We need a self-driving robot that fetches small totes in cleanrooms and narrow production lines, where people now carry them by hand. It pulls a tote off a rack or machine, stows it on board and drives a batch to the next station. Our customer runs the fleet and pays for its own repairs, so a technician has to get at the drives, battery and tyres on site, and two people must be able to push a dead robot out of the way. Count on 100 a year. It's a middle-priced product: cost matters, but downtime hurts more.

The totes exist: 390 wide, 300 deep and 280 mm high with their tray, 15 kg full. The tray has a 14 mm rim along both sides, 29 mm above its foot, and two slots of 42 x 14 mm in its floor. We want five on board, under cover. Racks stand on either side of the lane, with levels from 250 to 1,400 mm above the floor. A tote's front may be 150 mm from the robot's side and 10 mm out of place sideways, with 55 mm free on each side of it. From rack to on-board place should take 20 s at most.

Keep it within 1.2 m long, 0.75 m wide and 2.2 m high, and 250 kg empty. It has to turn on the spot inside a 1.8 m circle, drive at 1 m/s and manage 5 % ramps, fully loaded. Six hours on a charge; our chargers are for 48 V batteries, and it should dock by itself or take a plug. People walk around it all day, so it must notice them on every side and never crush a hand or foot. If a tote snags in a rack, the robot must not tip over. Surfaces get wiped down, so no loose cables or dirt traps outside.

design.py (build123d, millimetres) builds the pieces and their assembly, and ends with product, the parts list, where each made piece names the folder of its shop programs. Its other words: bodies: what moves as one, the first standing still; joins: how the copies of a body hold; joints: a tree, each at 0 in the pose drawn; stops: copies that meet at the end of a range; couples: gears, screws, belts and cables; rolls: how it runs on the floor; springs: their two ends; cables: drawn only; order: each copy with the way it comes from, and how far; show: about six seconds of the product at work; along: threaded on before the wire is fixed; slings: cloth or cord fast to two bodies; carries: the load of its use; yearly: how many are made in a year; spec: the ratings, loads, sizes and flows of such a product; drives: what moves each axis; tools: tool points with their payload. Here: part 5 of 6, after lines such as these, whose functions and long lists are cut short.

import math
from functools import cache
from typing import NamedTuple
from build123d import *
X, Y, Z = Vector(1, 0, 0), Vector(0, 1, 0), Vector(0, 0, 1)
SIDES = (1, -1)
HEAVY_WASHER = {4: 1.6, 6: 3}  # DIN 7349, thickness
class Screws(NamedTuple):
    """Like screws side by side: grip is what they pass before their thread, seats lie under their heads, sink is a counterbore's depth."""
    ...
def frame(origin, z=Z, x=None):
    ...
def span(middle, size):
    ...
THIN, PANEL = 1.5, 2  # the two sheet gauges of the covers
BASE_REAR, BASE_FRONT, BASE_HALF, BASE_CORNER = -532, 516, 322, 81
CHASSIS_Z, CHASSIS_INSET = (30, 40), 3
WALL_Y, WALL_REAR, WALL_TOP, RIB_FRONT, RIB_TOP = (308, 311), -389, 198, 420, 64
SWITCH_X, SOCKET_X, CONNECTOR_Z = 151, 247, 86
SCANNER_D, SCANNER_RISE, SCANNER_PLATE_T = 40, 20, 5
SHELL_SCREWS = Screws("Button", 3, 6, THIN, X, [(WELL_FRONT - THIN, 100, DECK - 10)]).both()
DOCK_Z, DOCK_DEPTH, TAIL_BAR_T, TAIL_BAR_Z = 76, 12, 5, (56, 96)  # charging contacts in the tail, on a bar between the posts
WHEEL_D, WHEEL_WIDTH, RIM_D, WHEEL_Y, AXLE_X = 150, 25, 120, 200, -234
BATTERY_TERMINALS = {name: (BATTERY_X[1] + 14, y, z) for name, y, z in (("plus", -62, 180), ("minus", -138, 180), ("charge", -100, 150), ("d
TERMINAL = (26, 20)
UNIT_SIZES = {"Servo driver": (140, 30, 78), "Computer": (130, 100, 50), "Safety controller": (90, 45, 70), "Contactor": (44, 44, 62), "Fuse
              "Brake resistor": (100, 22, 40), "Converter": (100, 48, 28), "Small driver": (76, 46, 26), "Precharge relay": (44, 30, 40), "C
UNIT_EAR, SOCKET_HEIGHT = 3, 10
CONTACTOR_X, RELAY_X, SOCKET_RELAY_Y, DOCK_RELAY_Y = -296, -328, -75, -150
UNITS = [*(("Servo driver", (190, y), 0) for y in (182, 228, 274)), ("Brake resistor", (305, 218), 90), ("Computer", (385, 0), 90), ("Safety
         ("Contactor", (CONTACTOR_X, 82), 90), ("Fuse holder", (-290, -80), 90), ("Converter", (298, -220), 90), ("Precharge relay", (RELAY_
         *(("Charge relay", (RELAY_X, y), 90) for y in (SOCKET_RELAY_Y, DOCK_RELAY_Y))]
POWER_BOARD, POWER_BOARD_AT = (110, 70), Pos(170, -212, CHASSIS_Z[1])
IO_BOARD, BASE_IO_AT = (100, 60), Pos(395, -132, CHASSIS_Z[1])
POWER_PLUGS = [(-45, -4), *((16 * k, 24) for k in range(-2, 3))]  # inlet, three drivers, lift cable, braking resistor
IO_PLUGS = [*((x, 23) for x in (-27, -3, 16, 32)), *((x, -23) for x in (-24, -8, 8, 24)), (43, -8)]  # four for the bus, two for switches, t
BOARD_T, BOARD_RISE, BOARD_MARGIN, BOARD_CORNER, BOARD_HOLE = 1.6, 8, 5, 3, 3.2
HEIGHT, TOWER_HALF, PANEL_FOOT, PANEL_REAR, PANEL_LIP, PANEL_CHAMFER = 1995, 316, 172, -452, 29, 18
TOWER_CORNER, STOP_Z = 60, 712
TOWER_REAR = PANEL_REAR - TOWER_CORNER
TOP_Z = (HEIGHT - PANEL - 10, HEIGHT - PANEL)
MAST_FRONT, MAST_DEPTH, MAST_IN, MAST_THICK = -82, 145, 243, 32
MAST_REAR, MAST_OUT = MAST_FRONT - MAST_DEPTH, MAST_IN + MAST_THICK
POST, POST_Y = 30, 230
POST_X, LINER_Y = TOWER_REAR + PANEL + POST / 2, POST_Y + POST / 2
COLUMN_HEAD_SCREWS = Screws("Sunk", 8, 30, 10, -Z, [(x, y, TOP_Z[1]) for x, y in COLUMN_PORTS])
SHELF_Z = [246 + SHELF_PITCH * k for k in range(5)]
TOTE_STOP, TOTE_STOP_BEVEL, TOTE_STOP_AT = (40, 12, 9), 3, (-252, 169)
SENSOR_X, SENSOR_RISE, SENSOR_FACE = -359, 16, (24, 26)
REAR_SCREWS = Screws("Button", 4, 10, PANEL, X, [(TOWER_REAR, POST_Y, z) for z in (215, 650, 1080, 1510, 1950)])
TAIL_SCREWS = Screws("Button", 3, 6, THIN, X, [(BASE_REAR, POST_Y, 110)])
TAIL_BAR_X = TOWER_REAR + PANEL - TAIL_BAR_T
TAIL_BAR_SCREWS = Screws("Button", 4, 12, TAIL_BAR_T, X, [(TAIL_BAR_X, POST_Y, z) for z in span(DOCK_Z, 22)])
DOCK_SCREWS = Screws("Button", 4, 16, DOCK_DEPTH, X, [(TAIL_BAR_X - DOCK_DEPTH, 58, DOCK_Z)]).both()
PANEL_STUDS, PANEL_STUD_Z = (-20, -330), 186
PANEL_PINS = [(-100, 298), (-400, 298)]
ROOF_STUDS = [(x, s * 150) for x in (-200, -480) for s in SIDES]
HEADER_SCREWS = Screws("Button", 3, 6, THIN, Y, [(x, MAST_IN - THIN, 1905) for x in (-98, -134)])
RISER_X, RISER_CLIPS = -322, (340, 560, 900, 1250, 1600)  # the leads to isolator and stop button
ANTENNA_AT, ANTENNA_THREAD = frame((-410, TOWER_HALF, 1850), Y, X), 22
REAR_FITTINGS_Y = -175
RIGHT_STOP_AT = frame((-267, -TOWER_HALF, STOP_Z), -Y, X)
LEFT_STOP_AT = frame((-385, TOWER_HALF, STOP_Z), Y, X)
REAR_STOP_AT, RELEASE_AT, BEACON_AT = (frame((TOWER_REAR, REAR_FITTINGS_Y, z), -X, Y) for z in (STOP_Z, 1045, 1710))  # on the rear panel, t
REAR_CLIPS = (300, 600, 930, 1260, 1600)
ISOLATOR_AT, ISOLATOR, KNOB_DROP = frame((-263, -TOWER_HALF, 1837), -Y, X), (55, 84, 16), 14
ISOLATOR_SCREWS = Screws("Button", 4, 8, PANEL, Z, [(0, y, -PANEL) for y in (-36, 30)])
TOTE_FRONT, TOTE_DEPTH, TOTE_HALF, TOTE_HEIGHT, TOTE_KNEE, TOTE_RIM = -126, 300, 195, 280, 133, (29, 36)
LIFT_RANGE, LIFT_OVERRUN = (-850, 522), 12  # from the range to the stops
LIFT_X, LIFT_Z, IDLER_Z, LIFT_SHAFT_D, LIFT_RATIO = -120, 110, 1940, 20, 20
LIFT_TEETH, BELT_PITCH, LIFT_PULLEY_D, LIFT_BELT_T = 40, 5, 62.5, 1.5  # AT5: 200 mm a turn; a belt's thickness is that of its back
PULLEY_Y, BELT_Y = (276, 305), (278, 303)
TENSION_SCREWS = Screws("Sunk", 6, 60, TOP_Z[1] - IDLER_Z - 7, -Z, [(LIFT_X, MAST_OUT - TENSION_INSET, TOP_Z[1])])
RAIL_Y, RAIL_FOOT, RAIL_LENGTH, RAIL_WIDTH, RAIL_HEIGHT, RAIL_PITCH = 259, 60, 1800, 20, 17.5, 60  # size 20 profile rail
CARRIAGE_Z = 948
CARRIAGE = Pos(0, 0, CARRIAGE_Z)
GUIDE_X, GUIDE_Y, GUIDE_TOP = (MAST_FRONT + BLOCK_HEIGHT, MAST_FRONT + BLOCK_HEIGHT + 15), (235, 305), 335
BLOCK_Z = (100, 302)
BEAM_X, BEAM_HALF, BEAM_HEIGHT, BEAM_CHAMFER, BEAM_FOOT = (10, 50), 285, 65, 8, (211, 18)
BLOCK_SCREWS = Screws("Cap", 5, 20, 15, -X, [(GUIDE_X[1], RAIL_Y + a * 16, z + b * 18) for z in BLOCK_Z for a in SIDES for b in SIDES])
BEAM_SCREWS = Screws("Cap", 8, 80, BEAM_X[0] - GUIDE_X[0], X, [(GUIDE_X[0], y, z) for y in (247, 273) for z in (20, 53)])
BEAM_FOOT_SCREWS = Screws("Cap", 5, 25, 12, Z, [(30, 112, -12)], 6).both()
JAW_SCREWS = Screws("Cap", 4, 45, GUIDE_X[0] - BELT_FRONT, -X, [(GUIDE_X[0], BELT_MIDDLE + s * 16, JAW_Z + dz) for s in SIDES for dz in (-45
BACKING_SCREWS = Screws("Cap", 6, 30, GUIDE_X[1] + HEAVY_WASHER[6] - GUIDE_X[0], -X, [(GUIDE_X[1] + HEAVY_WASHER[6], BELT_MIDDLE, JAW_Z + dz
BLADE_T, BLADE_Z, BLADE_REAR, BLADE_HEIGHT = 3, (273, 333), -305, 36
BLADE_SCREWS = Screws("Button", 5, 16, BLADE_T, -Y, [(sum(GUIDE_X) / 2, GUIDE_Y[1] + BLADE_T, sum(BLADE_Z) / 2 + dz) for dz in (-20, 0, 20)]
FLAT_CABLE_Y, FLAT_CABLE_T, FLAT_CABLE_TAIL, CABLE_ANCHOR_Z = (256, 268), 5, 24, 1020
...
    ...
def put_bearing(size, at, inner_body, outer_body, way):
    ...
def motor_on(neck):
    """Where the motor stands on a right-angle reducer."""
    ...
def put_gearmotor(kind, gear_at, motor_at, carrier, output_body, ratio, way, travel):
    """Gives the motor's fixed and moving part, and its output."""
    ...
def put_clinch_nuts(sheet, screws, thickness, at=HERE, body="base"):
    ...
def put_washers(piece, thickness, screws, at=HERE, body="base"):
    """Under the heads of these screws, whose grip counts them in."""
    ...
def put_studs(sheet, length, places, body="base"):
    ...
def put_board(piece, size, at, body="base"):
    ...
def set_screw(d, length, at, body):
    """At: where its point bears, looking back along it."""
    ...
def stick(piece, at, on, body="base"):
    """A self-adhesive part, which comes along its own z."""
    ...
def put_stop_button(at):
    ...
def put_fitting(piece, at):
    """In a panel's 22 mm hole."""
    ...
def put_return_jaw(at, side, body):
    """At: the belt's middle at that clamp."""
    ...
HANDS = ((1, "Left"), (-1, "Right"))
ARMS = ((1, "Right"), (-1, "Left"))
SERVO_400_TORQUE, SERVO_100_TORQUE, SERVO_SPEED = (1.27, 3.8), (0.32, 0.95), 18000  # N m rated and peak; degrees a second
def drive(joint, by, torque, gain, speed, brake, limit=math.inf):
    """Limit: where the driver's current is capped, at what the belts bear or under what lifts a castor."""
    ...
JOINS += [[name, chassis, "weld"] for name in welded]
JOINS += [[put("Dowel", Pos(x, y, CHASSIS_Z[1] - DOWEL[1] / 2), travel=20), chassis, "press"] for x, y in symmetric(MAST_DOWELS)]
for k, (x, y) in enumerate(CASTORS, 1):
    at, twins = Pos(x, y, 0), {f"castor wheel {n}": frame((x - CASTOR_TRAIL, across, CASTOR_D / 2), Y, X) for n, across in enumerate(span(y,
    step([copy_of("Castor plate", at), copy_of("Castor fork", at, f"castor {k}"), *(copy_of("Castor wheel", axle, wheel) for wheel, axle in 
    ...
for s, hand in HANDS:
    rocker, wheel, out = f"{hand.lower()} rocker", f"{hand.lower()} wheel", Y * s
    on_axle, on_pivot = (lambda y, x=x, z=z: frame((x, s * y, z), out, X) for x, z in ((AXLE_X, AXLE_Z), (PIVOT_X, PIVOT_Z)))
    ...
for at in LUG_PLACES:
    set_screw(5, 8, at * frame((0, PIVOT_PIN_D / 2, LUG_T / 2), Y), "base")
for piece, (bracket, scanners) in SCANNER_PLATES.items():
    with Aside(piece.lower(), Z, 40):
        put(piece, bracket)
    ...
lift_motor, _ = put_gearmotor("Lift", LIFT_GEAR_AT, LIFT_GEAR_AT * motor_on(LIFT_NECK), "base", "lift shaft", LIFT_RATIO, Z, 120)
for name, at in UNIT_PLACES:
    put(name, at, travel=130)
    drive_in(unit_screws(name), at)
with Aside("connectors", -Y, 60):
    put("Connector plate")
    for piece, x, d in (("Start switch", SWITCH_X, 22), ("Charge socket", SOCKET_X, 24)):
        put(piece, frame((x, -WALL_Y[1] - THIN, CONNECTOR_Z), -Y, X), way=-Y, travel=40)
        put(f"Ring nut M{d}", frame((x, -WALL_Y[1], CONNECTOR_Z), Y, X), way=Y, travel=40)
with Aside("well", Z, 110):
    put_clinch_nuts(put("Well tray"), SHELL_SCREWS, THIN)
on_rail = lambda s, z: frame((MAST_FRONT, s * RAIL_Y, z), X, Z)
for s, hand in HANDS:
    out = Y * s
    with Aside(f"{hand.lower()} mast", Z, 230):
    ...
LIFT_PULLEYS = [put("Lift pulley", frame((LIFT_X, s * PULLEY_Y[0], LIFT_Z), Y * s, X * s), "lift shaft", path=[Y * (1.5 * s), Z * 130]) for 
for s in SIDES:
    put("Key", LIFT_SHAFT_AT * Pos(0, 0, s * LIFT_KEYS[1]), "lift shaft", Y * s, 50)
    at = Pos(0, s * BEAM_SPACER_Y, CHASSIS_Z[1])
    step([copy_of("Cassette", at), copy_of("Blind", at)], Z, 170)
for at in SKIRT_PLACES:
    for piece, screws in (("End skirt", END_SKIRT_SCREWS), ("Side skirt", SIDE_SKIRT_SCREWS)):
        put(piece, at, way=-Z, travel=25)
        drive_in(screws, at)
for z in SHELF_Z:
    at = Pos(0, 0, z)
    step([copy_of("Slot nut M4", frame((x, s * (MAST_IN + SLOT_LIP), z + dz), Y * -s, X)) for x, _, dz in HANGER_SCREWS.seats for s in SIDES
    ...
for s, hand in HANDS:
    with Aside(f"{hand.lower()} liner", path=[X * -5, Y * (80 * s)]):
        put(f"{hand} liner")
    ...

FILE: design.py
for z in RISER_CLIPS:
    stick("Wide cable clip", frame((RISER_X, -LINER_Y - PANEL, z), -Y, Z), "Right liner-1")
    stick("Narrow cable clip", frame((ANTENNA_AT.position.X, LINER_Y + PANEL, z), Y, Z), "Left liner-1")
for z in FEED_CLIPS:
    stick("Narrow cable clip", frame((FEED_X, MAST_OUT, z), Y, Z), "Left mast-1")

# Lift blocks, top plate, idlers and belts
for s in SIDES:
    for z in BLOCK_Z:
        put("Lift block", on_rail(s, CARRIAGE_Z + z), "carriage", Z, 930)
    at = sided(RAIL_STOP_AT, s)
    with Aside(f"rail stop {s}", X, 30):
        put("Rail stop", at)
        put("Lift buffer", at * frame((TOP_BUFFER_X, 0, 0), -Z), way=-Z, travel=12)
    drive_in(RAIL_STOP_SCREWS, at)
put("Top plate", travel=30)
drive_in(COLUMN_HEAD_SCREWS.both())
LIFT_BELTS = []
for (s, hand), pulley in zip(HANDS, LIFT_PULLEYS):
    body, out, at = f"{hand.lower()} lift idler", Y * s, frame((LIFT_X, s * MAST_OUT, IDLER_Z), Y * s, X)
    with Aside(f"{body} unit", out, 70):
        put("Idler axle", at)
        with Aside(f"{body} wheel", out, 35):
            idler = put("Lift idler", at * Pos(0, 0, PULLEY_Y[0] - MAST_OUT), body)
            first = put_bearing("6001", at * Pos(0, 0, IDLER_SEAT), "base", body, -out)
            put("Idler spacer", at * Pos(0, 0, IDLER_SEAT + 8), way=out, travel=25)
            second = put_bearing("6001", at * Pos(0, 0, IDLER_SEAT + 18), "base", body, out)
        drive_in(Screws("Button", 8, 12, 0.2, -Z, [(0, 0, IDLER_SEAT + 26)]), at)
    JOINS += [[first[1], idler, "press"], [second[1], idler, "press"]]
    put("Heavy washer M12", frame((LIFT_X, s * MAST_IN, IDLER_Z), -out), way=-out, travel=20)
    put("Nut M12", frame((LIFT_X, s * (MAST_IN - 6), IDLER_Z), -out), way=-out, travel=20)
    LIFT_BELTS.append(put("Lift belt", frame((LIFT_X, min(s * y for y in BELT_Y), LIFT_Z), Y, Z), in_place="wound"))
    hinge(body, "base", frame((LIFT_X, s * sum(PULLEY_Y) / 2, IDLER_Z), Y))
    COUPLES.append({"follows": body, "drive": "lift shaft", "between": [idler, pulley], "belt": LIFT_BELTS[-1]})
drive_in(TENSION_SCREWS.both())

# Carriage and swivel
FOOT_PAD_Y, BEAM_PAD_Y = BEAM_FOOT[0] - PAD_SIZE[1] / 2, BEAM_FOOT[0] + 1 + PAD_SIZE[1] / 2
FRONT_EDGE_AT = frame((PLATFORM_FRONT - PLATFORM_CHAMFER + FRONT_EDGE_RISE, 0, FRONT_EDGE_RISE), X - Z, Y)

CARRIAGE_EDGES = [("Front edge", FRONT_EDGE_AT, "Platform cover-1"), *(("Side edge", frame((SIDE_EDGE_X, s * SIDE_EDGE_Y, 0), -Z, X), "Platform cover-1") for s in SIDES),
                  *(("Safety pad", frame((sum(BEAM_X) / 2, s * y, z), -Z, Y), on) for s in SIDES for y, z, on in ((FOOT_PAD_Y, -BEAM_FOOT[1], "Beam foot-1"), (BEAM_PAD_Y, 0, "Cross beam-1")))]
PICKER_AXIS = Pos(SWIVEL_X, 0, CARRIAGE_Z + HUB_Z)
with Aside("carriage", path=[Z * 1, X * 200]):
    put("Cross beam", CARRIAGE, "carriage")
    for s, hand in HANDS:
        put("Platform rib", CARRIAGE * Pos(0, s * RIB_Y, 0), "carriage", X)
        put("Beam spacer", CARRIAGE * Pos(0, s * BEAM_SPACER_Y, 0), "carriage", -X)
        put(f"{hand} guide plate", CARRIAGE, "carriage", -X)
        put("Belt backing", CARRIAGE * sided(BACKING_AT, s), "carriage", -X)
    put_washers("Heavy washer M6", HEAVY_WASHER[6], BACKING_SCREWS.both(), CARRIAGE, "carriage")
    for screws in (RIB_SCREWS.both(), BEAM_SCREWS.both(), BACKING_SCREWS.both()):
        drive_in(screws, CARRIAGE, "carriage")
    put("Beam foot", CARRIAGE, "carriage", -Z)
    drive_in(BEAM_FOOT_SCREWS, CARRIAGE, "carriage")
    put("Platform plate", CARRIAGE, "carriage")
    drive_in(PLATFORM_SCREWS.both(), CARRIAGE, "carriage")
    gear_at = CARRIAGE * SWIVEL_GEAR_AT
    swivel_motor, _ = put_gearmotor("Swivel", gear_at, gear_at * motor_on(SMALL_NECK), "carriage", "swivel shaft", SWIVEL_RATIO, -Z, 110)
    put_washers("Heavy washer M4", HEAVY_WASHER[4], SWIVEL_GEAR_SCREWS, CARRIAGE, "carriage")
    drive_in(SWIVEL_GEAR_SCREWS, CARRIAGE, "carriage")
    put("Small driver", CARRIAGE * SWIVEL_DRIVER_AT, "carriage", -Z)
    drive_in(unit_screws("Small driver"), CARRIAGE * SWIVEL_DRIVER_AT, "carriage")
    for piece in ("Home sensor", "Sensor nut"):
        put(piece, CARRIAGE * Pos(*HOME_SENSOR, PLATFORM_TOP), "carriage", Z, 50)
    step([copy_of("Swivel stop", CARRIAGE * Pos(*at, PLATFORM_TOP), "carriage") for at in SWIVEL_STOPS], Z, 20)
    drive_in(SWIVEL_STOP_SCREWS, CARRIAGE, "carriage")
    put("Zeroing angle", CARRIAGE * ZERO_ANGLE_AT, "carriage", Z, 20)
    drive_in(ZERO_ANGLE_SCREWS, CARRIAGE * ZERO_ANGLE_AT, "carriage")
    put("Platform cover", CARRIAGE, "carriage", -Z, 70)
    drive_in(PLATFORM_COVER_SCREWS.both(), CARRIAGE, "carriage")
    for piece, at, on in CARRIAGE_EDGES:
        stick(piece, CARRIAGE * at, on, "carriage")
    step([copy_of("Ring outer", CARRIAGE * RING_AT, "carriage"), copy_of("Ring inner", CARRIAGE * RING_AT, "picker")], Z, 70)
    drive_in(RING_SCREWS, CARRIAGE * RING_AT, "carriage")
    pinion_at = frame((*PINION, CARRIAGE_Z + SWIVEL_BELT_Z[0] - 0.5), Z, Y)
    pinion = put("Swivel pinion", pinion_at, "swivel shaft", Z, 40)
    set_screw(4, 5, pinion_at * frame((4.5, 0, -4.8), X), "swivel shaft")
    put("Swivel hub", PICKER_AXIS, "picker", Z, 50)
    pulley = put("Swivel pulley", PICKER_AXIS * Pos(0, 0, HUB_FLANGE), "picker", Z, 50)
    belt = put("Swivel belt", CARRIAGE * GUARD_AT * Pos(0, 0, SWIVEL_BELT_Z[0] - PLATFORM_TOP), "carriage", in_place="wound")
    put("Swivel guard", CARRIAGE * GUARD_AT, "carriage", Z, 70)
    drive_in(GUARD_SCREWS, CARRIAGE * GUARD_AT, "carriage")
drive_in(BLOCK_SCREWS.both(), CARRIAGE, "carriage")
slide("lift", "base", "carriage", (MAST_FRONT, 0, CARRIAGE_Z + sum(BLOCK_Z) / 2), Z, LIFT_RANGE)
JOINTS.append({"name": "swivel", "type": "hinge", "on": "carriage", "moves": "picker", "at": PICKER_AXIS.position, "axis": Z, "range": SWIVEL_RANGE, "after": {"right reach": -MID_OUT}})
COUPLES.append({"follows": "swivel shaft", "drive": "swivel", "between": [pinion, pulley], "belt": belt})
SWIVEL_GAIN = SWIVEL_RATIO * SWIVEL_TEETH[0] / SWIVEL_TEETH[1]
drive("swivel", swivel_motor, SERVO_100_TORQUE, SWIVEL_GAIN, SERVO_SPEED / SWIVEL_GAIN, True, limit=20)

for z in GUIDE_CLIPS:
    stick("Narrow cable clip", CARRIAGE * frame((GUIDE_X[1], RAIL_Y, z), X, Z), "Left guide plate-1", "carriage")
put("Cable blade", CARRIAGE, "carriage", Y, 70)
drive_in(BLADE_SCREWS, CARRIAGE, "carriage")
for s in SIDES:
    put("Belt jaw", CARRIAGE * sided(JAW_AT, s), "carriage", Y * s, 60)
    drive_in(on_side(JAW_SCREWS, s), CARRIAGE, "carriage")
    put("Blind clamp", CARRIAGE * Pos(BLIND_X + 8, s * BEAM_SPACER_Y, -3 - BLIND_T), "carriage", -Z, 30)
drive_in(BLIND_SCREWS.both(), CARRIAGE, "carriage")
LIFT_LEAD = LIFT_TEETH * BELT_PITCH
# The lift goes down only while the scanners see deck, well and floor clear. In the last 70 the platform itself breaks the front scanner's plane: there the scanners watch only round it,
# the lift crawls at 20 mm/s, and a touch of 25 N on a safety edge stops it within 1 mm and sends it back up.
# While the arms are out, its driver allows only 40 N more than it takes to raise a full tote slowly, not the 1500 N below.
COUPLES.insert(0, {"follows": "lift shaft", "drive": "lift", "ratio": -360 / LIFT_LEAD, "between": [LIFT_PULLEYS[0], "Belt jaw-1"], "belt": LIFT_BELTS[0]})
drive("lift", lift_motor, SERVO_400_TORQUE, LIFT_RATIO * 2000 * math.pi / LIFT_LEAD, SERVO_SPEED / LIFT_RATIO / 360 * LIFT_LEAD, True, limit=1500)
flat_cable = put("Flat cable", in_place="threaded")
for at, body in zip(CABLE_ENDS, ("base", "carriage")):
    JOINS.append([flat_cable, put("Cable clamp", at, body, path=[X * -15, Y * 100]), "clamp"])
    drive_in(CABLE_CLAMP_SCREWS, at, body, beyond=[Y * 100])

# The picker is built on the bench
REACH_SHAFT_AT = PICKER * frame((0, REACH_Y, REACH_Z), X, Z)
REACH_LEAD, REACH_RANGE = REACH_TEETH * BELT_PITCH, (-MID_OUT, MID_STROKE - MID_OUT)
with Aside("picker", Z, 30):
    put("Picker floor", PICKER, "picker")
    drive_in(FLAG_SCREWS, PICKER, "picker")
    put("Code reader", PICKER * READER_AT, "picker", -Z, 20)
    drive_in(READER_SCREWS, PICKER * READER_AT, "picker")
    for s, hand in ARMS:
        put("Wear strip", PICKER * Pos(s * WEAR_STRIP_X, 0, FLOOR_T), "picker")
        put(f"{hand} arm bar", PICKER, "picker")
        put(f"{hand} hood post", PICKER * Pos(s * HOOD_POST_AT[0], HOOD_POST_AT[1], FLOOR_T), "picker")
    for screws in (WEAR_STRIP_SCREWS, BAR_SCREWS, HOOD_POST_SCREWS):
        drive_in(screws.both(X), PICKER, "picker")
    put("Reach gear foot", PICKER * Pos(0, REACH_Y, FLOOR_T), "picker")
    put("Lead cover", PICKER * Pos(LEAD_COVER_X, 0, FLOOR_T), "picker")
    drive_in(LEAD_COVER_SCREWS, PICKER, "picker")
    gear_at = PICKER * REACH_GEAR_AT
    reach_motor, _ = put_gearmotor("Reach", gear_at, gear_at * motor_on(SMALL_NECK), "picker", "reach shaft", REACH_RATIO, Z, 60)
    drive_in(REACH_GEAR_SCREWS, PICKER, "picker")
    put("Small driver", PICKER * REACH_DRIVER_AT, "picker")
    drive_in(unit_screws("Small driver"), PICKER * REACH_DRIVER_AT, "picker")
    put_board("IO board", IO_BOARD, PICKER * PICKER_IO_AT, "picker")
    for s, hand in ARMS:
        put(f"{hand} tray", PICKER, "picker")
        for screws in TRAY_SCREWS:
            drive_in(on_side(screws, s, X), PICKER, "picker")
    put("Reach shaft", REACH_SHAFT_AT, "reach shaft", X, 520)
    set_screw(4, 5, REACH_SHAFT_AT * frame((REACH_SHAFT_D / 2 - REACH_FLAT, 0, REACH_SET_SCREWS[1]), X), "reach shaft")
    for s, hand in ARMS:
        arm, out = hand.lower(), X * s
        mid, tip, finger = f"{arm} middle stage", f"{arm} tip stage", f"{arm} finger"
        mirrored = lambda screws: on_side(screws, s, X)
        turn = Rot(0, 0, 90 - 90 * s)
        pulley_at = PICKER * frame((s * REACH_BELT_X[0], REACH_Y, REACH_Z), out, Z)
        # An arm is belted on the bench, and goes onto the shaft with its pulley
        with Aside(f"{arm} arm", out, 110):
            fixed = put(f"{hand} fixed stage", PICKER, "picker")
            _, outer = put_bearing("6800", PICKER * frame((s * FIXED_X[0], REACH_Y, REACH_Z), out), "reach shaft", "picker", -out)
            put("Arm rail", PICKER * sided(FIXED_RAIL_AT, s, X), "picker", -out, 20)
            drive_in(mirrored(MINI_RAIL_SCREWS.moved(FIXED_RAIL_AT)), PICKER, "picker")
            put("Idler slide", PICKER * Pos(s * FIXED_X[0], REACH_IDLER_Y, REACH_Z) * Rot(0, 90 - 90 * s, 0), "picker", out, 20)
            put_washers("Heavy washer M4", HEAVY_WASHER[4], mirrored(SLIDE_SCREWS), PICKER, "picker")
            for screws in (SLIDE_SCREWS, JACK_SCREWS):
                drive_in(mirrored(screws), PICKER, "picker")
            idler_at = PICKER * frame((s * (FIXED_X[0] - 13), REACH_IDLER_Y, REACH_Z), out)
            step([copy_of("Reach idler race", idler_at, "picker"), idler := copy_of("Reach idler", idler_at, f"{arm} reach idler")], -out, 20)
            drive_in(mirrored(REACH_IDLER_SCREWS), PICKER, "picker")
            pulley = put("Reach pulley", pulley_at, "reach shaft", -out, 20)
            belt = put("Reach belt", PICKER * frame((min(s * x for x in REACH_BELT_X), REACH_Y, REACH_Z), X, Y), "picker", in_place="wound")
            for place in reversed(REAR_BLOCK_PLACES):
                put("Arm block", MID_AT * sided(place, s, X), mid, -Y, 380)
            step([copy_of("Arm stop", PICKER * frame((s * FIXED_X[0], y, MINI_Z), -out), "picker") for y in ARM_STOP_Y], -out, 10)
            with Aside(mid, -out, 40):
                put("Middle stage", MID_AT * Pos(s * RETURN_X, 0, 0), mid)
                for place in FRONT_BLOCK_PLACES:
                    put("Arm block", MID_AT * sided(place, s, X), mid, -out, 20)
                    put_washers("Heavy washer M3", 1, mirrored(MINI_BLOCK_SCREWS.moved(place)), MID_AT, mid)
                    drive_in(mirrored(MINI_BLOCK_SCREWS.moved(place)), MID_AT, mid)
            for place in REAR_BLOCK_PLACES:
                put_washers("Heavy washer M3", 1, mirrored(MINI_BLOCK_SCREWS.moved(place)), MID_AT, mid)
                drive_in(mirrored(MINI_BLOCK_SCREWS.moved(place)), MID_AT, mid)
            clamp_at = MID_AT * Pos(0, DRIVE_CLAMP_Y, 0) * turn * Pos(0, -DRIVE_CLAMP_Y, 0) * DRIVE_CLAMP_AT
            put("Drive backing", clamp_at, mid, -out, 30)
            clamp = put("Drive clamp", clamp_at, mid, path=[Z * -3, out * -30])
            drive_in(mirrored(DRIVE_CLAMP_SCREWS), MID_AT, mid)
            for k, y in enumerate(RETURN_Y, 1):
                at = MID_AT * Pos(s * RETURN_X, y, MID_Z[1])
                step([copy_of("Return idler race", at, mid), copy_of("Return idler", at, f"{arm} return idler {k}")], Z, 30)
                hinge(f"{arm} return idler {k}", mid, at)
            drive_in(mirrored(RETURN_SCREWS), MID_AT, mid)
            anchors = [PICKER * Pos(s * RETURN_X, y, 0) * turn for y in ANCHOR_Y]
            step([copy_of("Anchor clamp", at, "picker") for at in anchors], Z, 25)
            return_belt = put("Return belt", MID_AT * frame((s * RETURN_X, RETURN_Y[0], RETURN_BELT_Z[0]), Z, Y), mid, in_place="wound")
            for at in anchors:
                put_washers("Heavy washer M4", HEAVY_WASHER[4], ANCHOR_SCREWS, at, "picker")
                drive_in(ANCHOR_SCREWS, at, "picker")
                put_return_jaw(at, 1, "picker")
            with Aside(tip, Y, 160):
                stage = put(f"{hand} tip stage", TIP_AT, tip)
                put("Arm rail", TIP_AT * sided(TIP_RAIL_AT, s, X), tip, out, 20)
                drive_in(mirrored(MINI_RAIL_SCREWS.moved(TIP_RAIL_AT)), TIP_AT, tip)
                on_pin = lambda y, x=X: TIP_AT * frame((s * FINGER_X, y, FINGER_Z), Y, x)
                collar = TIP_Y[1] - NOSE_WALL - 1
                bush = put("Finger bush", on_pin(collar + 1), tip, path=[Y * -14, out * 25])
                pin = put("Finger pin", on_pin(collar, out), finger, path=[Y * -31, out * 25])
                step([servo := copy_of("Finger servo", on_pin(FINGER_SERVO_Y[1], out), tip), shaft := copy_of("Finger servo shaft", on_pin(FINGER_SERVO_Y[1], out), finger)], path=[Y * -8, out * 25])
                drive_in(mirrored(FINGER_SERVO_SCREWS), TIP_AT, tip)
                set_screw(3, 4, on_pin(collar, out) * frame((1.5, 0, -4.5), X), finger)
                middle = on_pin(collar + FINGER_SEAT + FINGER_T / 2, Z) * Rot(90 - 90 * s, 0, 0)
                put("Finger", middle * Pos(0, 0, -FINGER_T / 2), finger, Y, 15)
                set_screw(3, 6, middle * frame((0, FINGER_KEY, 0), Y), finger)
                cone = put("Nose cone", on_pin(collar + FINGER_SEAT + FINGER_T), finger, Y, 15)
                put("Ledge", TIP_AT * Pos(s * TIP_X[0], LEDGE_Y, 0) * turn, tip, -Z, 20)
                drive_in(mirrored(LEDGE_SCREWS), TIP_AT, tip)
                put("Tip cover", TIP_AT * Pos(TIP_X[1] if s > 0 else -TIP_X[1] - 1, 0, 0), tip, out, 15)
                drive_in(mirrored(TIP_COVER_SCREWS), TIP_AT, tip)
                put("Pusher", TIP_AT * Pos(s * PUSHER_X[1], 0, sum(PUSHER_Z) / 2) * Rot(0, 90 - 90 * s, 0), tip, -out, 20)
                drive_in(mirrored(PUSHER_SCREWS), TIP_AT, tip)
            clamp_at = TIP_AT * Pos(s * RETURN_X, TIP_CLAMP_Y, 0) * turn
            put("Tip clamp", clamp_at, tip, Z, 30)
            drive_in(mirrored(TIP_CLAMP_SCREWS), TIP_AT, tip)
            tip_jaw = put_return_jaw(clamp_at, -1, tip)
        drive_in(mirrored(FIXED_SCREWS), PICKER, "picker")
        set_screw(4, 5, pulley_at * frame((REACH_SHAFT_D / 2 - REACH_FLAT, 0, -4.8), X), "reach shaft")
        put(f"{hand} belt guard", PICKER, "picker", -out, 50)
        drive_in(mirrored(BELT_GUARD_SCREWS), PICKER, "picker")
        JOINS += [[outer, fixed, "press"], [bush, stage, "press"], [cone, pin, "press"]]
        slide(f"{arm} reach", "picker", mid, (MID_AT * Pos(s * FIXED_X[0], sum(REAR_BLOCKS) / 2, MINI_Z)).position, Y, REACH_RANGE)
        slide(f"{arm} tip", mid, tip, (MID_AT * Pos(s * TIP_LAND, sum(FRONT_BLOCKS) / 2, MINI_Z)).position, Y, REACH_RANGE)
        hinge(f"{arm} reach idler", "picker", frame(idler_at.position, X))
        hinge(finger, tip, frame(on_pin(collar).position, Y * -s), range=[0, FINGER_SWING])
        DRIVES.append({"joint": finger, "by": [servo, shaft], "rated": 0.5, "peak": 0.6, "speed": 230, "brake": False})
        COUPLES += [{"follows": "reach shaft", "drive": "right reach", "ratio": -360 / REACH_LEAD, "between": [pulley, clamp], "belt": belt} if s > 0 else
                    {"follows": "left reach", "drive": "reach shaft", "ratio": -REACH_LEAD / 360, "between": [clamp, pulley], "belt": belt},
                    {"follows": f"{arm} reach idler", "drive": "reach shaft", "between": [idler, pulley], "belt": belt},
                    {"follows": f"{arm} tip", "drive": f"{arm} reach", "ratio": 1, "between": [tip_jaw, clamp], "belt": return_belt}]
    with Aside("hood", Z, 340):
        put_clinch_nuts(put("Hood", PICKER, "picker"), HOOD_FOOT_SCREWS, THIN, PICKER, "picker")
        with Aside("hood roof", Z, 40):
            put_studs(put("Hood roof", PICKER, "picker"), 12, [PICKER * frame((x, y, ROOF_TOP), -Z) for x, y in HOOD_STUDS], "picker")
        step([copy_of("Nut M4", PICKER * frame((x, y, ROOF_TOP - ROOF_T - THIN), -Z), "picker") for x, y in HOOD_STUDS], path=[Z * -35, Y * -200])
        put("Picker camera", PICKER * CAMERA_AT, "picker", -Y, 20)
        drive_in(CAMERA_SCREWS, PICKER * CAMERA_AT, "picker")
        for s in SIDES:
            put("Hood grommet", PICKER * frame((s * (HOOD_HALF - THIN), *HOOD_GROMMET), X * s), "picker", X * s, 10)
            with Aside(f"side box {s}", X * s, 20):
                box = put("Side box", PICKER * Pos(0, sum(SIDE_BOX_Y) / 2, 0) * Rot(0, 0, 90 - 90 * s), "picker")
                put_clinch_nuts(box, on_side(SIDE_BOX_SCREWS, s, X), THIN, PICKER, "picker")
            drive_in(on_side(SIDE_BOX_SCREWS, s, X), PICKER, "picker")
    drive_in(HOOD_FOOT_SCREWS, PICKER, "picker")
    for s, hand in ARMS:
        drive_in(on_side(HOOD_SIDE_SCREWS, s, X), PICKER, "picker")
        step([copy_of("Cover standoff", PICKER * frame((s * FIXED_X[1], y, z), X * s), "picker") for _, y, z in ARM_COVER_SCREWS.seats], X * s, 15)
        put(f"{hand} arm cover", PICKER, "picker", X * s, 90)
        drive_in(on_side(ARM_COVER_SCREWS, s, X), PICKER, "picker")
    for s in SIDES:
        stick("Floor edge", PICKER * frame((s * FLOOR_EDGE_X, FLOOR_SIDE_EDGE_Y, 0), -Z, Y), "Picker floor-1", "picker")
        stick("Floor edge", PICKER * frame((0, s * FLOOR_EDGE_Y, 0), -Z, X), "Picker floor-1", "picker")
drive_in(FLOOR_SCREWS, PICKER, "picker")
put("Bore cap", PICKER * Pos(0, 0, FLOOR_T), "picker", Z, 30)
drive_in(BORE_CAP_SCREWS, PICKER, "picker")
drive("right reach", reach_motor, SERVO_100_TORQUE, REACH_RATIO * 2000 * math.pi / REACH_LEAD, 250, False, limit=140)  # 70 N at the tips, so that a snagged tote does not pull the robot over
put("Hood back", PICKER, "picker", -Y, 20)
for screws in (HOOD_BACK_SCREWS.both(X), ROOF_BACK_SCREWS.both(X), HOOD_SILL_SCREWS):
    drive_in(screws, PICKER, "picker")

# The tower's covers
for s, hand in HANDS:
    out = Y * s
    with Aside(f"{hand.lower()} panel", path=[Z * 18, out * 120]):
        panel = put(f"{hand} panel")
        put_studs(panel, 12, [frame((x, s * y, HEIGHT), -Z) for x, y in PANEL_PINS])
        put_studs(panel, 18, [frame((x, s * TOWER_HALF, PANEL_STUD_Z), -out) for x in PANEL_STUDS])
        step([copy_of("Panel spacer", frame((x, s * WALL_Y[1], PANEL_STUD_Z), out)) for x in PANEL_STUDS], -out, 20)
        front_nut, rear_nut = (frame((x, s * WALL_Y[0], PANEL_STUD_Z), -out) for x in PANEL_STUDS)
        put("Nut M4", rear_nut, way=-out, travel=15)  # set on the bench, so that it slides down behind the chassis wall
        put_stop_button(LEFT_STOP_AT if s > 0 else RIGHT_STOP_AT)
        if s > 0:
            put_fitting("Antenna", ANTENNA_AT)
        else:
            step([copy_of("Isolator", ISOLATOR_AT), copy_of("Isolator knob", ISOLATOR_AT * Pos(0, -KNOB_DROP))], out, 50)
            drive_in(ISOLATOR_SCREWS, ISOLATOR_AT)
    put("Nut M4", front_nut, way=-out, travel=15)
with Aside("tower roof", Z, 90):
    put_studs(put("Tower roof"), 18, [frame((x, y, HEIGHT), -Z) for x, y in ROOF_STUDS])
step([copy_of("Nut M4", frame((x, y, TOP_Z[0]), -Z)) for x, y in ROOF_STUDS], -Z, 15)
put("Header", path=[Z * -4, X * 220])
for s in SIDES:
    drive_in(on_side(HEADER_SCREWS, s))

# The base's covers go on last, and come off first
for s in SIDES:
    foot = frame((POST_X - POST / 2, s * POST_Y, TAIL_SCREWS.seats[0][2]), -X)
    put("Washer M3", foot, way=-X, travel=30)
    put("Tail standoff", foot * Pos(0, 0, 0.5), way=-X, travel=30)
put("Tail bar", way=-X, travel=30)
drive_in(TAIL_BAR_SCREWS.both())
put("Dock contacts", way=-X, travel=30)
drive_in(DOCK_SCREWS)
COVER_LIFT = Z * (SCANNER_RISE + 4)
put("Tail cover", path=[COVER_LIFT, X * -160])
drive_in(TAIL_SCREWS.both())
with Aside("rear panel", -X, 80):
    panel = put("Rear panel")
    put_stop_button(REAR_STOP_AT)
    put_fitting("Release button", RELEASE_AT)
    put_fitting("Beacon", BEACON_AT)
    for z in REAR_CLIPS:
        stick("Narrow cable clip", frame((TOWER_REAR + PANEL, REAR_FITTINGS_Y, z), X, Z), panel)
drive_in(REAR_SCREWS.both())
with Aside("shell", path=[COVER_LIFT, X * 1000]):
    shell = put("Base shell")
    JOINS.append([put("Nose window", Location(NOSE_PLANE), way=NOSE_PLANE.z_dir, travel=15), shell, "glue"])
drive_in(SHELL_SCREWS, beyond=[Z * 100, X * 400])
put("Shell plug", frame((LIFT_X, BASE_HALF - THIN, LIFT_Z), Y), way=Y, travel=10)
for k, z in enumerate(SHELF_Z[:2], 1):
    at = Pos(TOTE_FRONT, 0, z)
    with Aside(f"tote {k}", path=[Z * (TOTE_STOP[2] + 3), X * 340]):
        tray, tote = put("Tote tray", at), put("Tote", at)
    JOINS += [[tray, f"Shelf-{k}", "rests"], [tote, tray, "rests"]]


# ================================================================ cables


BEND, LEAD_BEND = 3.2, 4  # a cable's radius in diameters, and the flat lead's in mm
RED, DARK, ORANGE, GREY, PALE = "red rubber", "black rubber", "orange rubber", "grey rubber", "white rubber"
LANE_Y, UNDER_DECK, SAFETY_Y, SAFETY_Z = (291, 300.5, 305), 127, (129, 141), 105  # a lane's cables lie in three stacks; the safety controller's sockets


def cable(d, finish, *runs):
    """Each run is a body and the corners of the stretch that is tied to it."""
    corners = [(body, Vector(p)) for body, *points in runs for p in points]
    ways = [(b - a).normalized() for (_, a), (_, b) in zip(corners, corners[1:])]
    through = [[*corners[0], ways[0]]]
    for (body, at), a, b in zip(corners[1:], ways, ways[1:]):
        back = max(BEND * d, LEAD_BEND) * math.tan(math.radians(a.get_angle(b)) / 2)
        through += [[body, at - a * back, a], [body, at + b * back, b]] if back > 0.25 else [[body, at, a]]
    return {"d": d, "finish": finish, "through": [*through, [*corners[-1], ways[-1]]]}


def fixed(d, finish, *corners):
    return cable(d, finish, ("base", *corners))


def within(at, body, *corners):
    return body, *((at * Pos(Vector(p))).position for p in corners)


def plug(at, plugs, k, rise):
    """Upright out of a board's socket."""
    return [(at * Pos(*plugs[k], BOARD_RISE + BOARD_T + z)).position for z in (0, rise)]


def lane(start, y, z, end):
    """Down behind a drive wheel, out of the corner scanner's view, and forward between mast and chassis wall, under the wheel's key hole."""
    return [(start[0], math.copysign(LANE_Y[0] - 2, y), start[1]), (start[0], y, z), (end, y, z)]


def overhead(y, x):
    """Under the deck, from the right lane round the well to the safety controller."""
    return [(x, y, UNDER_DECK), (x, 65, UNDER_DECK), (x + 2, 108, SAFETY_Z), (x + 2, SAFETY_Y[0], SAFETY_Z)]


def to_safety(start, y, x):
    """Up out of the left lane, and over the castor's bracket to the safety controller."""
    return [(start, y, SAFETY_Z), (x, 172, SAFETY_Z), (x, SAFETY_Y[1], SAFETY_Z)]


def coil(turns, z):
    """A loose spiral in the platform that rises into the swivel's hub. Half a turn of the picker only winds it tighter."""
    outer, inner, upright, count = 50, 22, 11, round(8 * turns)
    on = lambda r, eighths, z: (CARRIAGE * Pos(SWIVEL_X, 0, z) * Rot(0, 0, 180 + 45 * eighths) * Pos(r, 0, 0)).position
    points = [*(on(outer + (inner - outer) * k / count, k, z) for k in range(count + 1)), on(21, count + 1, z + 4), on(18, count + 2, z + 15), on(13, count + 2.8, z + 33), on(upright, count + 3, HUB_Z + 10)]
    return [["carriage", b, (c - a).normalized()] for a, b, c in zip(points, points[1:], points[2:])]


def in_a_row(*cables):
    """One cable from several stretches; a loose one is given by its points and directions."""
    return {**cables[0], "through": [point for stretch in cables for point in (stretch["through"] if isinstance(stretch, dict) else stretch)]}


DRIVER_Y, DRIVER_Z = [y for name, (_, y), _ in UNITS if name == "Servo driver"], CHASSIS_Z[1] + UNIT_SIZES["Servo driver"][2] - SOCKET_HEIGHT / 2
SWIVEL_DRIVER_Z, REACH_DRIVER_Z, RELAY_TOP = 25, FLOOR_T + UNIT_SIZES["Small driver"][2] - SOCKET_HEIGHT / 2, CHASSIS_Z[1] + UNIT_SIZES["Charge relay"][2]
FLAT_ENDS = [at.position + Z * FLAT_CABLE_TAIL - X * (FLAT_CABLE_T / 2) for at in CABLE_ENDS]
PLUS, MINUS, CHARGE, DATA = (Vector(p) for p in BATTERY_TERMINALS.values())
power_plug, base_plug, picker_plug = (lambda k, rise, at=at, plugs=plugs: plug(at, plugs, k, rise) for at, plugs in ((POWER_BOARD_AT, POWER_PLUGS), (BASE_IO_AT, IO_PLUGS), (PICKER_IO_AT, IO_PLUGS)))
INLET, RISER_Y, DOCK_X = power_plug(0, 0)[0], -LINER_Y - PANEL - 5.55, TAIL_BAR_X - DOCK_DEPTH / 2 - 1
FRONT_SCANNER, CORNER_SCANNER, TAIL_SCANNER = (at.position for at in SCANNER_PLACES)
ANTENNA_X, ANTENNA_Z, LEFT_STOP_X = ANTENNA_AT.position.X, ANTENNA_AT.position.Z, LEFT_STOP_AT.position.X
INNER, MIDDLE, OUTER = LANE_Y
AUX_X, UP_X, DOWN_X, STOP_X = (RISER_X + dx for dx in (-10, -4.7, 2.6, 8.6))  # side by side in the right liner's clips
REAR_X, RELAY_PLUG = TOWER_REAR + PANEL + 5.55, 0.3 * UNIT_SIZES["Charge relay"][0]


def down_the_rear(top, bottom):
    """From under one fitting of the rear panel, through the clips, onto the next; each is given by x and z."""
    return [(x, REAR_FITTINGS_Y, z) for x, z in (top, (top[0], top[1] - 32), (REAR_X, top[1] - 72), (REAR_X, bottom[1] + 90), (bottom[0], bottom[1] + 40), bottom)]


SUPPLY_CABLES = [
    fixed(7, RED, PLUS, (-290, PLUS.Y, PLUS.Z), (-290, PLUS.Y, 70)),
    fixed(7, RED, (-290, -98, 70), (-290, -98, 150), (-305, -140, 162), (UP_X, -195, 168), (UP_X, RISER_Y, 168), (UP_X, RISER_Y, 1680), (-267, -280, 1760), (-267, -280, 1817)),
    fixed(7, RED, (-259, -288, 1817), (-259, -288, 1750), (DOWN_X, RISER_Y, 1660), (DOWN_X, RISER_Y, 176), (DOWN_X, -190, 200), (CONTACTOR_X, -20, 200), (CONTACTOR_X, 69, 200), (CONTACTOR_X, 69, 102)),
    fixed(7, RED, (CONTACTOR_X, 95, 102), (CONTACTOR_X, 95, 150), (-280, 50, 156), (-276, -115, 150), (-316, -190, 130), *lane((-316, 130), -INNER, 63, 70), (70, INLET.Y + 4, 110), (INLET.X, INLET.Y + 4, 110), INLET + Y * 4),
    fixed(7, DARK, MINUS, (-311, MINUS.Y, MINUS.Z), (-311, -172, MINUS.Z), (-343, -196, MINUS.Z), *lane((-343, MINUS.Z), -MIDDLE, 63, 80), (80, INLET.Y - 4, 110), (INLET.X, INLET.Y - 4, 110), INLET - Y * 4),
    fixed(5, RED, (CONTACTOR_X + 6, 69, 97), (-268, 69, 97), (-268, 69, 165), (-268, -120, 160), (-316, -192, 143), (-316, -MIDDLE, 143), (-316, -MIDDLE, 69.5), (110, -MIDDLE, 69.5), (110, -285, 112), (298, -250, 112), (298, -250, 68)),
    fixed(5, DARK, MINUS + Vector(-7, -TERMINAL[0] / 2, 0), (MINUS.X - 7, -166, MINUS.Z), (-380, -190, MINUS.Z), *lane((-380, MINUS.Z), -MIDDLE, 43, 255), (296, -286, 63), (296, -260, 63)),
    *(fixed(3, RED, (CONTACTOR_X - 6, a, 97), (x, a, 97), (x, b - 14, 104), (RELAY_X, b, 104), (RELAY_X, b, RELAY_TOP)) for a, b, x in ((69, 153, RELAY_X - 6), (95, 127, RELAY_X))),
    *(fixed(9, DARK, CHARGE + Vector(-7, s * 7, -TERMINAL[1] / 2), (CHARGE.X - 7, CHARGE.Y + s * 7, 126), (RELAY_X, y - s * RELAY_PLUG, 94), (RELAY_X, y - s * RELAY_PLUG, RELAY_TOP)) for s, y in zip(SIDES, (SOCKET_RELAY_Y, DOCK_RELAY_Y))),
    fixed(9, DARK, (RELAY_X, SOCKET_RELAY_Y + RELAY_PLUG, RELAY_TOP), (RELAY_X, SOCKET_RELAY_Y + RELAY_PLUG, 125), (-306, -110, 125), (-306, -150, 108), (RELAY_X, -200, 70), (RELAY_X, -240, 45), (RELAY_X, -INNER, 45), (150, -INNER, 45),
          (175, -262, 45), (197, -250, 84), (SOCKET_X, -250, CONNECTOR_Z), (SOCKET_X, -282.5, CONNECTOR_Z)),
    fixed(9, DARK, (DOCK_X, -65, DOCK_Z), (DOCK_X, -80, DOCK_Z), (DOCK_X, -124, 118), (DOCK_X, -177, 118), (RELAY_X, DOCK_RELAY_Y - RELAY_PLUG, 118), (RELAY_X, DOCK_RELAY_Y - RELAY_PLUG, RELAY_TOP)),
    *(fixed(7, DARK, *power_plug(1 + k, 78 - 8 * k), (332 + 8 * k, -188, 127 - 8 * k), (332 + 8 * k, y, DRIVER_Z + 4), (275, y, DRIVER_Z), (246, y, DRIVER_Z)) for k, y in enumerate(DRIVER_Y)),
    fixed(5, DARK, *power_plug(5, 45), (300, -206, 95), (319, -182, 95), (328, -160, 95), (328, 160, 97), (305, 190, 97), (305, 218, 97), (305, 218, 80)),
    fixed(5, DARK, (298, -190, 68), (298, -190, 86), (318, -166, 86), (base_plug(0, 0)[0].X, -166, 86), *reversed(base_plug(0, 36))),
    fixed(6, DARK, (298, -220, 68), (298, -220, 110), (345, -215, 110), (372, -170, 110), (372, -70, 110), (385, -39, 110), (385, -39, 90)),
]
MOTOR_CABLES = [
    cable(8, ORANGE, ("left rocker", (AXLE_X, 46, 111), (AXLE_X, 46, 170)), ("base", (-238, 135, 180), (-321, 180, 180), *lane((-321, 180), INNER, 61.5, 75), (75, DRIVER_Y[2], DRIVER_Z), (134, DRIVER_Y[2], DRIVER_Z))),
    cable(8, ORANGE, ("right rocker", (AXLE_X, -46, 111), (AXLE_X, -46, 192)), ("base", (-254, 118, 195), (-333, 165, 190), *lane((-333, 180), INNER, 53, 85), (85, DRIVER_Y[1], DRIVER_Z), (134, DRIVER_Y[1], DRIVER_Z))),
    fixed(8, ORANGE, (-315, 0, 146), (-315, 0, 178), (-345, 165, 178), *lane((-345, 178), INNER, 44.5, 100), (100, DRIVER_Y[0], DRIVER_Z), (134, DRIVER_Y[0], DRIVER_Z)),
    cable(5, ORANGE, within(CARRIAGE, "carriage", (131, -75, 25), (158, -75, 25), (158, -50.4, SWIVEL_DRIVER_Z))),
    cable(5, ORANGE, within(PICKER, "picker", (7, -232, 175), (70, -232, 175), (70, -153, 140), (70, -153, REACH_DRIVER_Z + 5))),
]
CONTROL_CABLES = [
    # Stop buttons, release button and beacon
    fixed(4, GREY, (-267, -264, STOP_Z - 10), (-267, -264, 670), (STOP_X, RISER_Y, 600), (STOP_X, RISER_Y, 300), *lane((-298, 220), -INNER, 69, 58), (62, -275, UNDER_DECK), *overhead(-275, 369)),
    fixed(4, GREY, (LEFT_STOP_X, 264, STOP_Z - 10), (LEFT_STOP_X, 264, 670), (ANTENNA_X + 3, -RISER_Y, 600), (ANTENNA_X + 3, -RISER_Y, 270), *lane((-374, 215), OUTER, 46, 334), *to_safety(334, OUTER, 389)),
    fixed(5, GREY, *down_the_rear((-492, BEACON_AT.position.Z - 11), (-492, RELEASE_AT.position.Z + 11))),
    fixed(5, GREY, *down_the_rear((-492, RELEASE_AT.position.Z - 11), (-460, STOP_Z + 10))),
    fixed(5, GREY, *down_the_rear((-460, STOP_Z - 10), (REAR_X, 165))[:3], (REAR_X, REAR_FITTINGS_Y, 165), (-358, -200, 160), *lane((-358, 160), -MIDDLE, 49, 122), (122, -MIDDLE, UNDER_DECK), (280, -282, UNDER_DECK), *overhead(-282, 374.5)),
    # Charging: the pilots' way through the isolator, the relays' and the socket's contacts, and the battery's data
    fixed(3, GREY, (RELAY_X + 6, SOCKET_RELAY_Y, RELAY_TOP - 5), (-309, SOCKET_RELAY_Y, RELAY_TOP - 5), (-309, DOCK_RELAY_Y, RELAY_TOP - 5), (RELAY_X + 6, DOCK_RELAY_Y, RELAY_TOP - 5)),
    fixed(3, GREY, (RELAY_X + 2, DOCK_RELAY_Y, RELAY_TOP), (RELAY_X + 2, DOCK_RELAY_Y, 150), (AUX_X, -195, 158), (AUX_X, RISER_Y, 158), (AUX_X, RISER_Y, 1690), (-272, -296, 1765), (-263, -298, 1790), (-263, -298, 1817)),
    fixed(3, GREY, (RELAY_X - 3, DOCK_RELAY_Y, RELAY_TOP), (RELAY_X - 3, DOCK_RELAY_Y, 132), (-335, -195, 132), *lane((-335, 132), -INNER, 56.5, 92), (92, -268, UNDER_DECK), *overhead(-268, 364.5)),
    fixed(3, GREY, (SOCKET_X + 12, -290, CONNECTOR_Z), (280, -290, CONNECTOR_Z), (280, -275, 102), (340, -254, 108), (357, -225, UNDER_DECK), *overhead(-180, 357)),
    fixed(4, GREY, DATA + Vector(-7, -TERMINAL[0] / 2, 0), (DATA.X - 7, -200, 142), *lane((-343, 135), -INNER, 52, 99), (99, -261, UNDER_DECK), (360.7, -261, UNDER_DECK), (360.7, -40, UNDER_DECK), (360.7, 0, 108), (360.7, 0, 85), (379, 0, 85)),
    # Contactor, scanners, antenna and the bus in the base
    fixed(4, GREY, (CONTACTOR_X + 6, 82, 97), (-274, 82, 97), (-274, 82, 125), (-300, 160, 135), (-356, 195, 135), *lane((-356, 135), OUTER, 54, 320), *to_safety(320, OUTER, 375)),
    fixed(3, GREY, (CONTACTOR_X, 82, 102), (CONTACTOR_X, 82, 116), (RELAY_X, 100, 116), (RELAY_X, 140, 116), (RELAY_X, 140, RELAY_TOP)),
    fixed(4, GREY, FRONT_SCANNER, FRONT_SCANNER - Z * 20, (464, -279, 86), (476, -260, 90), (476, -190, 108), (445, -165, 108), (422, 100, SAFETY_Z), (422, SAFETY_Y[0], SAFETY_Z)),
    fixed(4, GREY, CORNER_SCANNER, CORNER_SCANNER - Z * 52, (-395, 286, 50), (-365, MIDDLE, 47), (341, MIDDLE, 47), *to_safety(341, MIDDLE, 422)),
    fixed(4, GREY, TAIL_SCANNER, TAIL_SCANNER - Z * 20, (-490, 172, 70), (-468, 178, 60), (-468, 289, 42.5), (-395, 289, 42.5), (-365, MIDDLE, 42.5), (348, MIDDLE, 42.5), *to_safety(348, MIDDLE, 428)),
    fixed(3, DARK, (ANTENNA_X, TOWER_HALF - 12, ANTENNA_Z), (ANTENNA_X, 280, ANTENNA_Z), (ANTENNA_X - 3, -RISER_Y, ANTENNA_Z - 100), (ANTENNA_X - 3, -RISER_Y, 262), *lane((-382, 208), OUTER, 42, 355),
          (355, OUTER, 131), (400, 200, 131), (400, 0, 131), (385, 0, 110), (385, 0, 90)),
    fixed(4, GREY, (385, 39, 90), (385, 39, SAFETY_Z), (395, 100, SAFETY_Z), (395, SAFETY_Y[0], SAFETY_Z)),
    fixed(5, GREY, (397, SAFETY_Y[1], SAFETY_Z), (397, 165, SAFETY_Z), (375, 205, 126), (190, 205, 126), (190, DRIVER_Y[0] + 6, DRIVER_Z)),
    *(fixed(5, GREY, (184, a + 6, DRIVER_Z), (184, b - 6, DRIVER_Z)) for a, b in zip(DRIVER_Y, DRIVER_Y[1:])),
    fixed(3, GREY, (494, 32, 114), (494, 52, 114), (460, 52, 100), (440, 39, 85), (391, 39, 85)),
    fixed(4, GREY, *base_plug(1, 50), (404, -75, 100), (404, -39, 85), (391, -39, 85)),
    fixed(4, GREY, *base_plug(2, 66), (407, 90, 116), (401, 112, SAFETY_Z), (401, SAFETY_Y[0], SAFETY_Z)),
    *(fixed(2, finish, *(Vector(p) + Z * (1.5 * s) for p in ((SWITCH_X, -286.5, CONNECTOR_Z), (SWITCH_X, -236, CONNECTOR_Z), (250, -236, 78), (280, -172, 76), (345, -172, 74))),
            *(p + X * (1.5 * s) for p in reversed(base_plug(4, 22 + 1.5 * s)))) for s, finish in zip(SIDES, (RED, GREY))),
    *(fixed(3, GREY, (SENSOR_X, 254, a + SENSOR_RISE + 13), (SENSOR_X, 254, b + SENSOR_RISE - 13)) for a, b in zip(SHELF_Z, SHELF_Z[1:])),
    fixed(3, GREY, (SENSOR_X, 254, SHELF_Z[0] + SENSOR_RISE - 13), (SENSOR_X, 254, 225), *lane((-365, 195), OUTER, 50, 327), (327, OUTER, 131), (385, 200, 131), (385, -80, 131), *reversed(base_plug(3, 76))),
    *(fixed(3, GREY, (LIMIT_SENSOR_X, MAST_OUT - 4, z), (LIMIT_SENSOR_X, 258, z), (LIMIT_SENSOR_X + 8 * s, 258, z - 60), (LIMIT_SENSOR_X + 8 * s, 258, 110), (LIMIT_SENSOR_X + 2 * s, 258, MAST_OUTLET_Z),
            (LIMIT_SENSOR_X + 2 * s, 303 - 2 * s, MAST_OUTLET_Z), (64 - 2 * s, 303 - 2 * s, MAST_OUTLET_Z), (64 - 2 * s, 303 - 2 * s, UNDER_DECK), (64 - 2 * s, 205 - 2 * s, UNDER_DECK),
            (150 - 4 * s, 205 - 2 * s, UNDER_DECK), (150 - 4 * s, DRIVER_Y[0] + 6, DRIVER_Z))
      for s, z in zip(SIDES, LIMIT_SENSOR_Z)),
    # Carriage and picker
    cable(3, GREY, within(CARRIAGE, "carriage", (*HOME_SENSOR, 44), (*HOME_SENSOR, 25), (176, -43, 25), (164, -43, SWIVEL_DRIVER_Z))),
    cable(5, GREY, within(PICKER, "picker", *picker_plug(1, 40), (30, -130, 60), (40, -130, REACH_DRIVER_Z), (64, -130, REACH_DRIVER_Z))),
    cable(4, GREY, within(PICKER, "picker", *picker_plug(2, 250), (0, -112, 270), (0, -77.5, 270))),
    cable(3, GREY, within(PICKER, "picker", (180, 150, -7), (READER_LEAD_HOLE[0], 150, -7), (*READER_LEAD_HOLE, -7), (*READER_LEAD_HOLE, FLOOR_T + 3), (READER_LEAD_HOLE[0], -150, FLOOR_T + 3),
                           (READER_LEAD_HOLE[0], REACH_Y, FLOOR_T + 6), (100, REACH_Y, FLOOR_T + 6), (50, -182, 50), (-83, -182, 50), (-105, -96, 70), *reversed(picker_plug(3, 50)))),
]

# The safety edges are one loop: those of the carriage join it at the swivel's driver, those of the picker at its IO board
EDGE_Z, PAD_Z, SIDE_EDGE_ENDS, FLOOR_EDGE_END = -EDGE_T / 2, -BEAM_FOOT[1] - EDGE_T / 2, span(SIDE_EDGE_X, EDGE_LENGTHS["Side edge"]), EDGE_LENGTHS["Floor edge"] / 2
for s in SIDES:
    for link in ([(SIDE_EDGE_ENDS[1], SIDE_EDGE_Y, EDGE_Z), (293, 137, EDGE_Z), (303, 135, 7.5)],
                 [(SIDE_EDGE_ENDS[0], SIDE_EDGE_Y, EDGE_Z), (52, 146, -9), (52, 156, PAD_Z), (BEAM_X[1], 162, PAD_Z)],
                 [(BEAM_X[0], 200, PAD_Z), (8, 205, PAD_Z), (8, 218, EDGE_Z), (BEAM_X[0], 223, EDGE_Z)]):
        CONTROL_CABLES.append(cable(2, PALE, within(CARRIAGE, "carriage", *((x, s * y, z) for x, y, z in link))))
    CONTROL_CABLES.append(cable(2, DARK, within(PICKER, "picker", (s * FLOOR_EDGE_X, FLOOR_SIDE_EDGE_Y - FLOOR_EDGE_END, EDGE_Z), (s * FLOOR_EDGE_X, -216, EDGE_Z), (s * 176, -FLOOR_EDGE_Y, EDGE_Z), (s * FLOOR_EDGE_END, -FLOOR_EDGE_Y, EDGE_Z))))
CONTROL_CABLES += [
    cable(2, PALE, within(CARRIAGE, "carriage", (BEAM_X[0], 150, PAD_Z), (0, 145, PAD_Z), (-6, 120, -6), (-6, 74, 8), (0, 74, 24), (66, 74, 24), (81, 106, 24), (144, 106, 24), (144, -20, SWIVEL_DRIVER_Z), (152, -20, SWIVEL_DRIVER_Z))),
    cable(2, DARK, within(PICKER, "picker", (-FLOOR_EDGE_X, FLOOR_SIDE_EDGE_Y + FLOOR_EDGE_END, EDGE_Z), (-FLOOR_EDGE_X, FLOOR_EDGE_Y, EDGE_Z), (-FLOOR_EDGE_END, FLOOR_EDGE_Y, EDGE_Z))),
    cable(2, DARK, within(PICKER, "picker", (EDGE_LEAD_HOLE[0], EDGE_WIDTH / 2 - FLOOR_EDGE_Y, EDGE_Z), (*EDGE_LEAD_HOLE, EDGE_Z), (*EDGE_LEAD_HOLE, 36), (-106, -160, 36), (-106, -72, 46), *reversed(picker_plug(8, 26)))),
]

# Two cables go up the lift: 48 V from the power board, and from the safety controller 24 V, the bus, both safe-torque-off channels and the safety edges' loop.
# They are clipped up the mast's outer face, tied along the blade's top edge, and clipped down the guide plate's front, well inside the panel's flange.
BLADE_Y, BLADE_TOP, FEED_Y, GUIDE_FRONT = GUIDE_Y[1] + BLADE_T, (sum(BLADE_Z) + BLADE_HEIGHT) / 2, MAST_OUT + 5.55, GUIDE_X[1] + 5.55
for finish, s, start in ((DARK, 1, [*power_plug(4, 54), (326, -188, 104), (326, 170, 104), (272, 240, 104), (272, 299, 104)]), (GREY, -1, [(366, SAFETY_Y[1], SAFETY_Z), (366, 170, SAFETY_Z), (284, 255, SAFETY_Z), (284, 299, SAFETY_Z)])):
    anchor, blade, rise, (x, y, _) = FLAT_ENDS[0] - Y * (3 * s), FLAT_ENDS[1] + Y * (3 * s), 6.2 - 3.1 * s, start[-1]
    feed, low, over, down, level = FEED_X + 3 * s, 56.5 + 3.5 * s, FEED_CLIPS[-1] + 110 + 3.5 * s, RAIL_Y + 3 * s, 24 - 3.5 * s
    CONTROL_CABLES += [
        fixed(6, finish, *start, (x, y, low), (feed, y, low), (feed, y, 100), (feed, FEED_Y, 165), (feed, FEED_Y, over), (-258 - 3 * s, FEED_Y - 2 - 2 * s, over), (-258 - 3 * s, anchor.Y, over - 50),
              (anchor.X - 2, anchor.Y, anchor.Z + 25), anchor - X * 1.5),
        cable(6, finish, ("carriage", blade, blade + Z * (18 + rise)),
              within(CARRIAGE, "carriage", (-285 - s, BLADE_Y, BLADE_TOP + 20 + rise), (-255 - s, BLADE_Y, BLADE_TOP + rise), (-145, BLADE_Y, BLADE_TOP + rise), (-110, BLADE_Y, BLADE_Z[1] + 3 + rise), (-70, BLADE_Y, GUIDE_TOP + 10 + rise),
                     (GUIDE_FRONT, down, GUIDE_TOP + 10 + rise), (GUIDE_FRONT, down, 150), (-27, down, 72.5 - 3.5 * s), (-27, 215 + 2 * s, 72.5 - 3.5 * s), (-27, 180 + 2 * s, level),
                     (-27, 80, level), (62, 80, level), (78, 112, level), (158 + 3 * s, 112, level), (158 + 3 * s, 45, SWIVEL_DRIVER_Z), (158 + 3 * s, 10.4, SWIVEL_DRIVER_Z))),
        in_a_row(cable(6, finish, within(CARRIAGE, "carriage", (164, 3 + 3 * s, SWIVEL_DRIVER_Z), (189, 3 + 3 * s, 13 + 4 * s), (191, -19, 13 + 4 * s))), coil(1.375 - 0.125 * s, 13 + 4 * s),
                 cable(6, finish, within(PICKER, "picker", (3 * s, 4, -10), (3 * s, 4, FLOOR_T + 3), (3 * s, -84, FLOOR_T + 3),
                                         *([(40, -84, 64), (70, -107, 64), (70, -107, REACH_DRIVER_Z + 5)] if s > 0 else [(-20, -130, 80), *reversed(picker_plug(0, 56))])))),
    ]

# A finger's flat lead lies on the back of the return belt, from the anchors round the rear idler to the tip's clamp: it keeps its length, and rubs on nothing
LEAD_R = RETURN_D / 2 + RETURN_BELT_T + LEAD_T / 2
for s, hand in ARMS:
    arm, side = hand.lower(), lambda *corners: [(s * x, y, z) for x, y, z in corners]
    outer, inner, mouth = RETURN_X + LEAD_R, RETURN_X - LEAD_R, ANCHOR_Y[1] + RETURN_CLAMP_LENGTH / 2 + 6
    round_idler = [[f"{arm} middle stage", (MID_AT * Pos(s * (RETURN_X + LEAD_R * dx), RETURN_Y[0] + LEAD_R * dy, LEAD_Z)).position, Vector(s * dy, -dx, 0)] for dx, dy in ((1, 0), (0, -1), (-1, 0))]
    CONTROL_CABLES.append(in_a_row(
        cable(LEAD_T, DARK, within(PICKER, "picker", *picker_plug(7 if s > 0 else 6, 92), *side((115, *HOOD_GROMMET), (160, *HOOD_GROMMET), (185, -150, 135), (256, -150, 135), (256, -100, LEAD_Z),
                                                                                               (256, mouth, LEAD_Z), (outer, mouth, LEAD_Z), (outer, ANCHOR_Y[0] - RETURN_CLAMP_LENGTH / 2, LEAD_Z)))),
        round_idler,
        cable(LEAD_T, DARK, within(TIP_AT, f"{arm} tip stage", *side((inner, TIP_CLAMP_Y - RETURN_CLAMP_LENGTH / 2, LEAD_Z), (inner, -78, LEAD_Z), (210, -66, LEAD_Z), (210, 100, LEAD_Z), (206, 130, LEAD_Z), (206, LEAD_GROOVE_Y + 2, LEAD_Z),
                                                                     (206, LEAD_GROOVE_Y + 2, FINGER_Z + 4), (206, FINGER_SERVO_Y[0], FINGER_Z + 4))))))
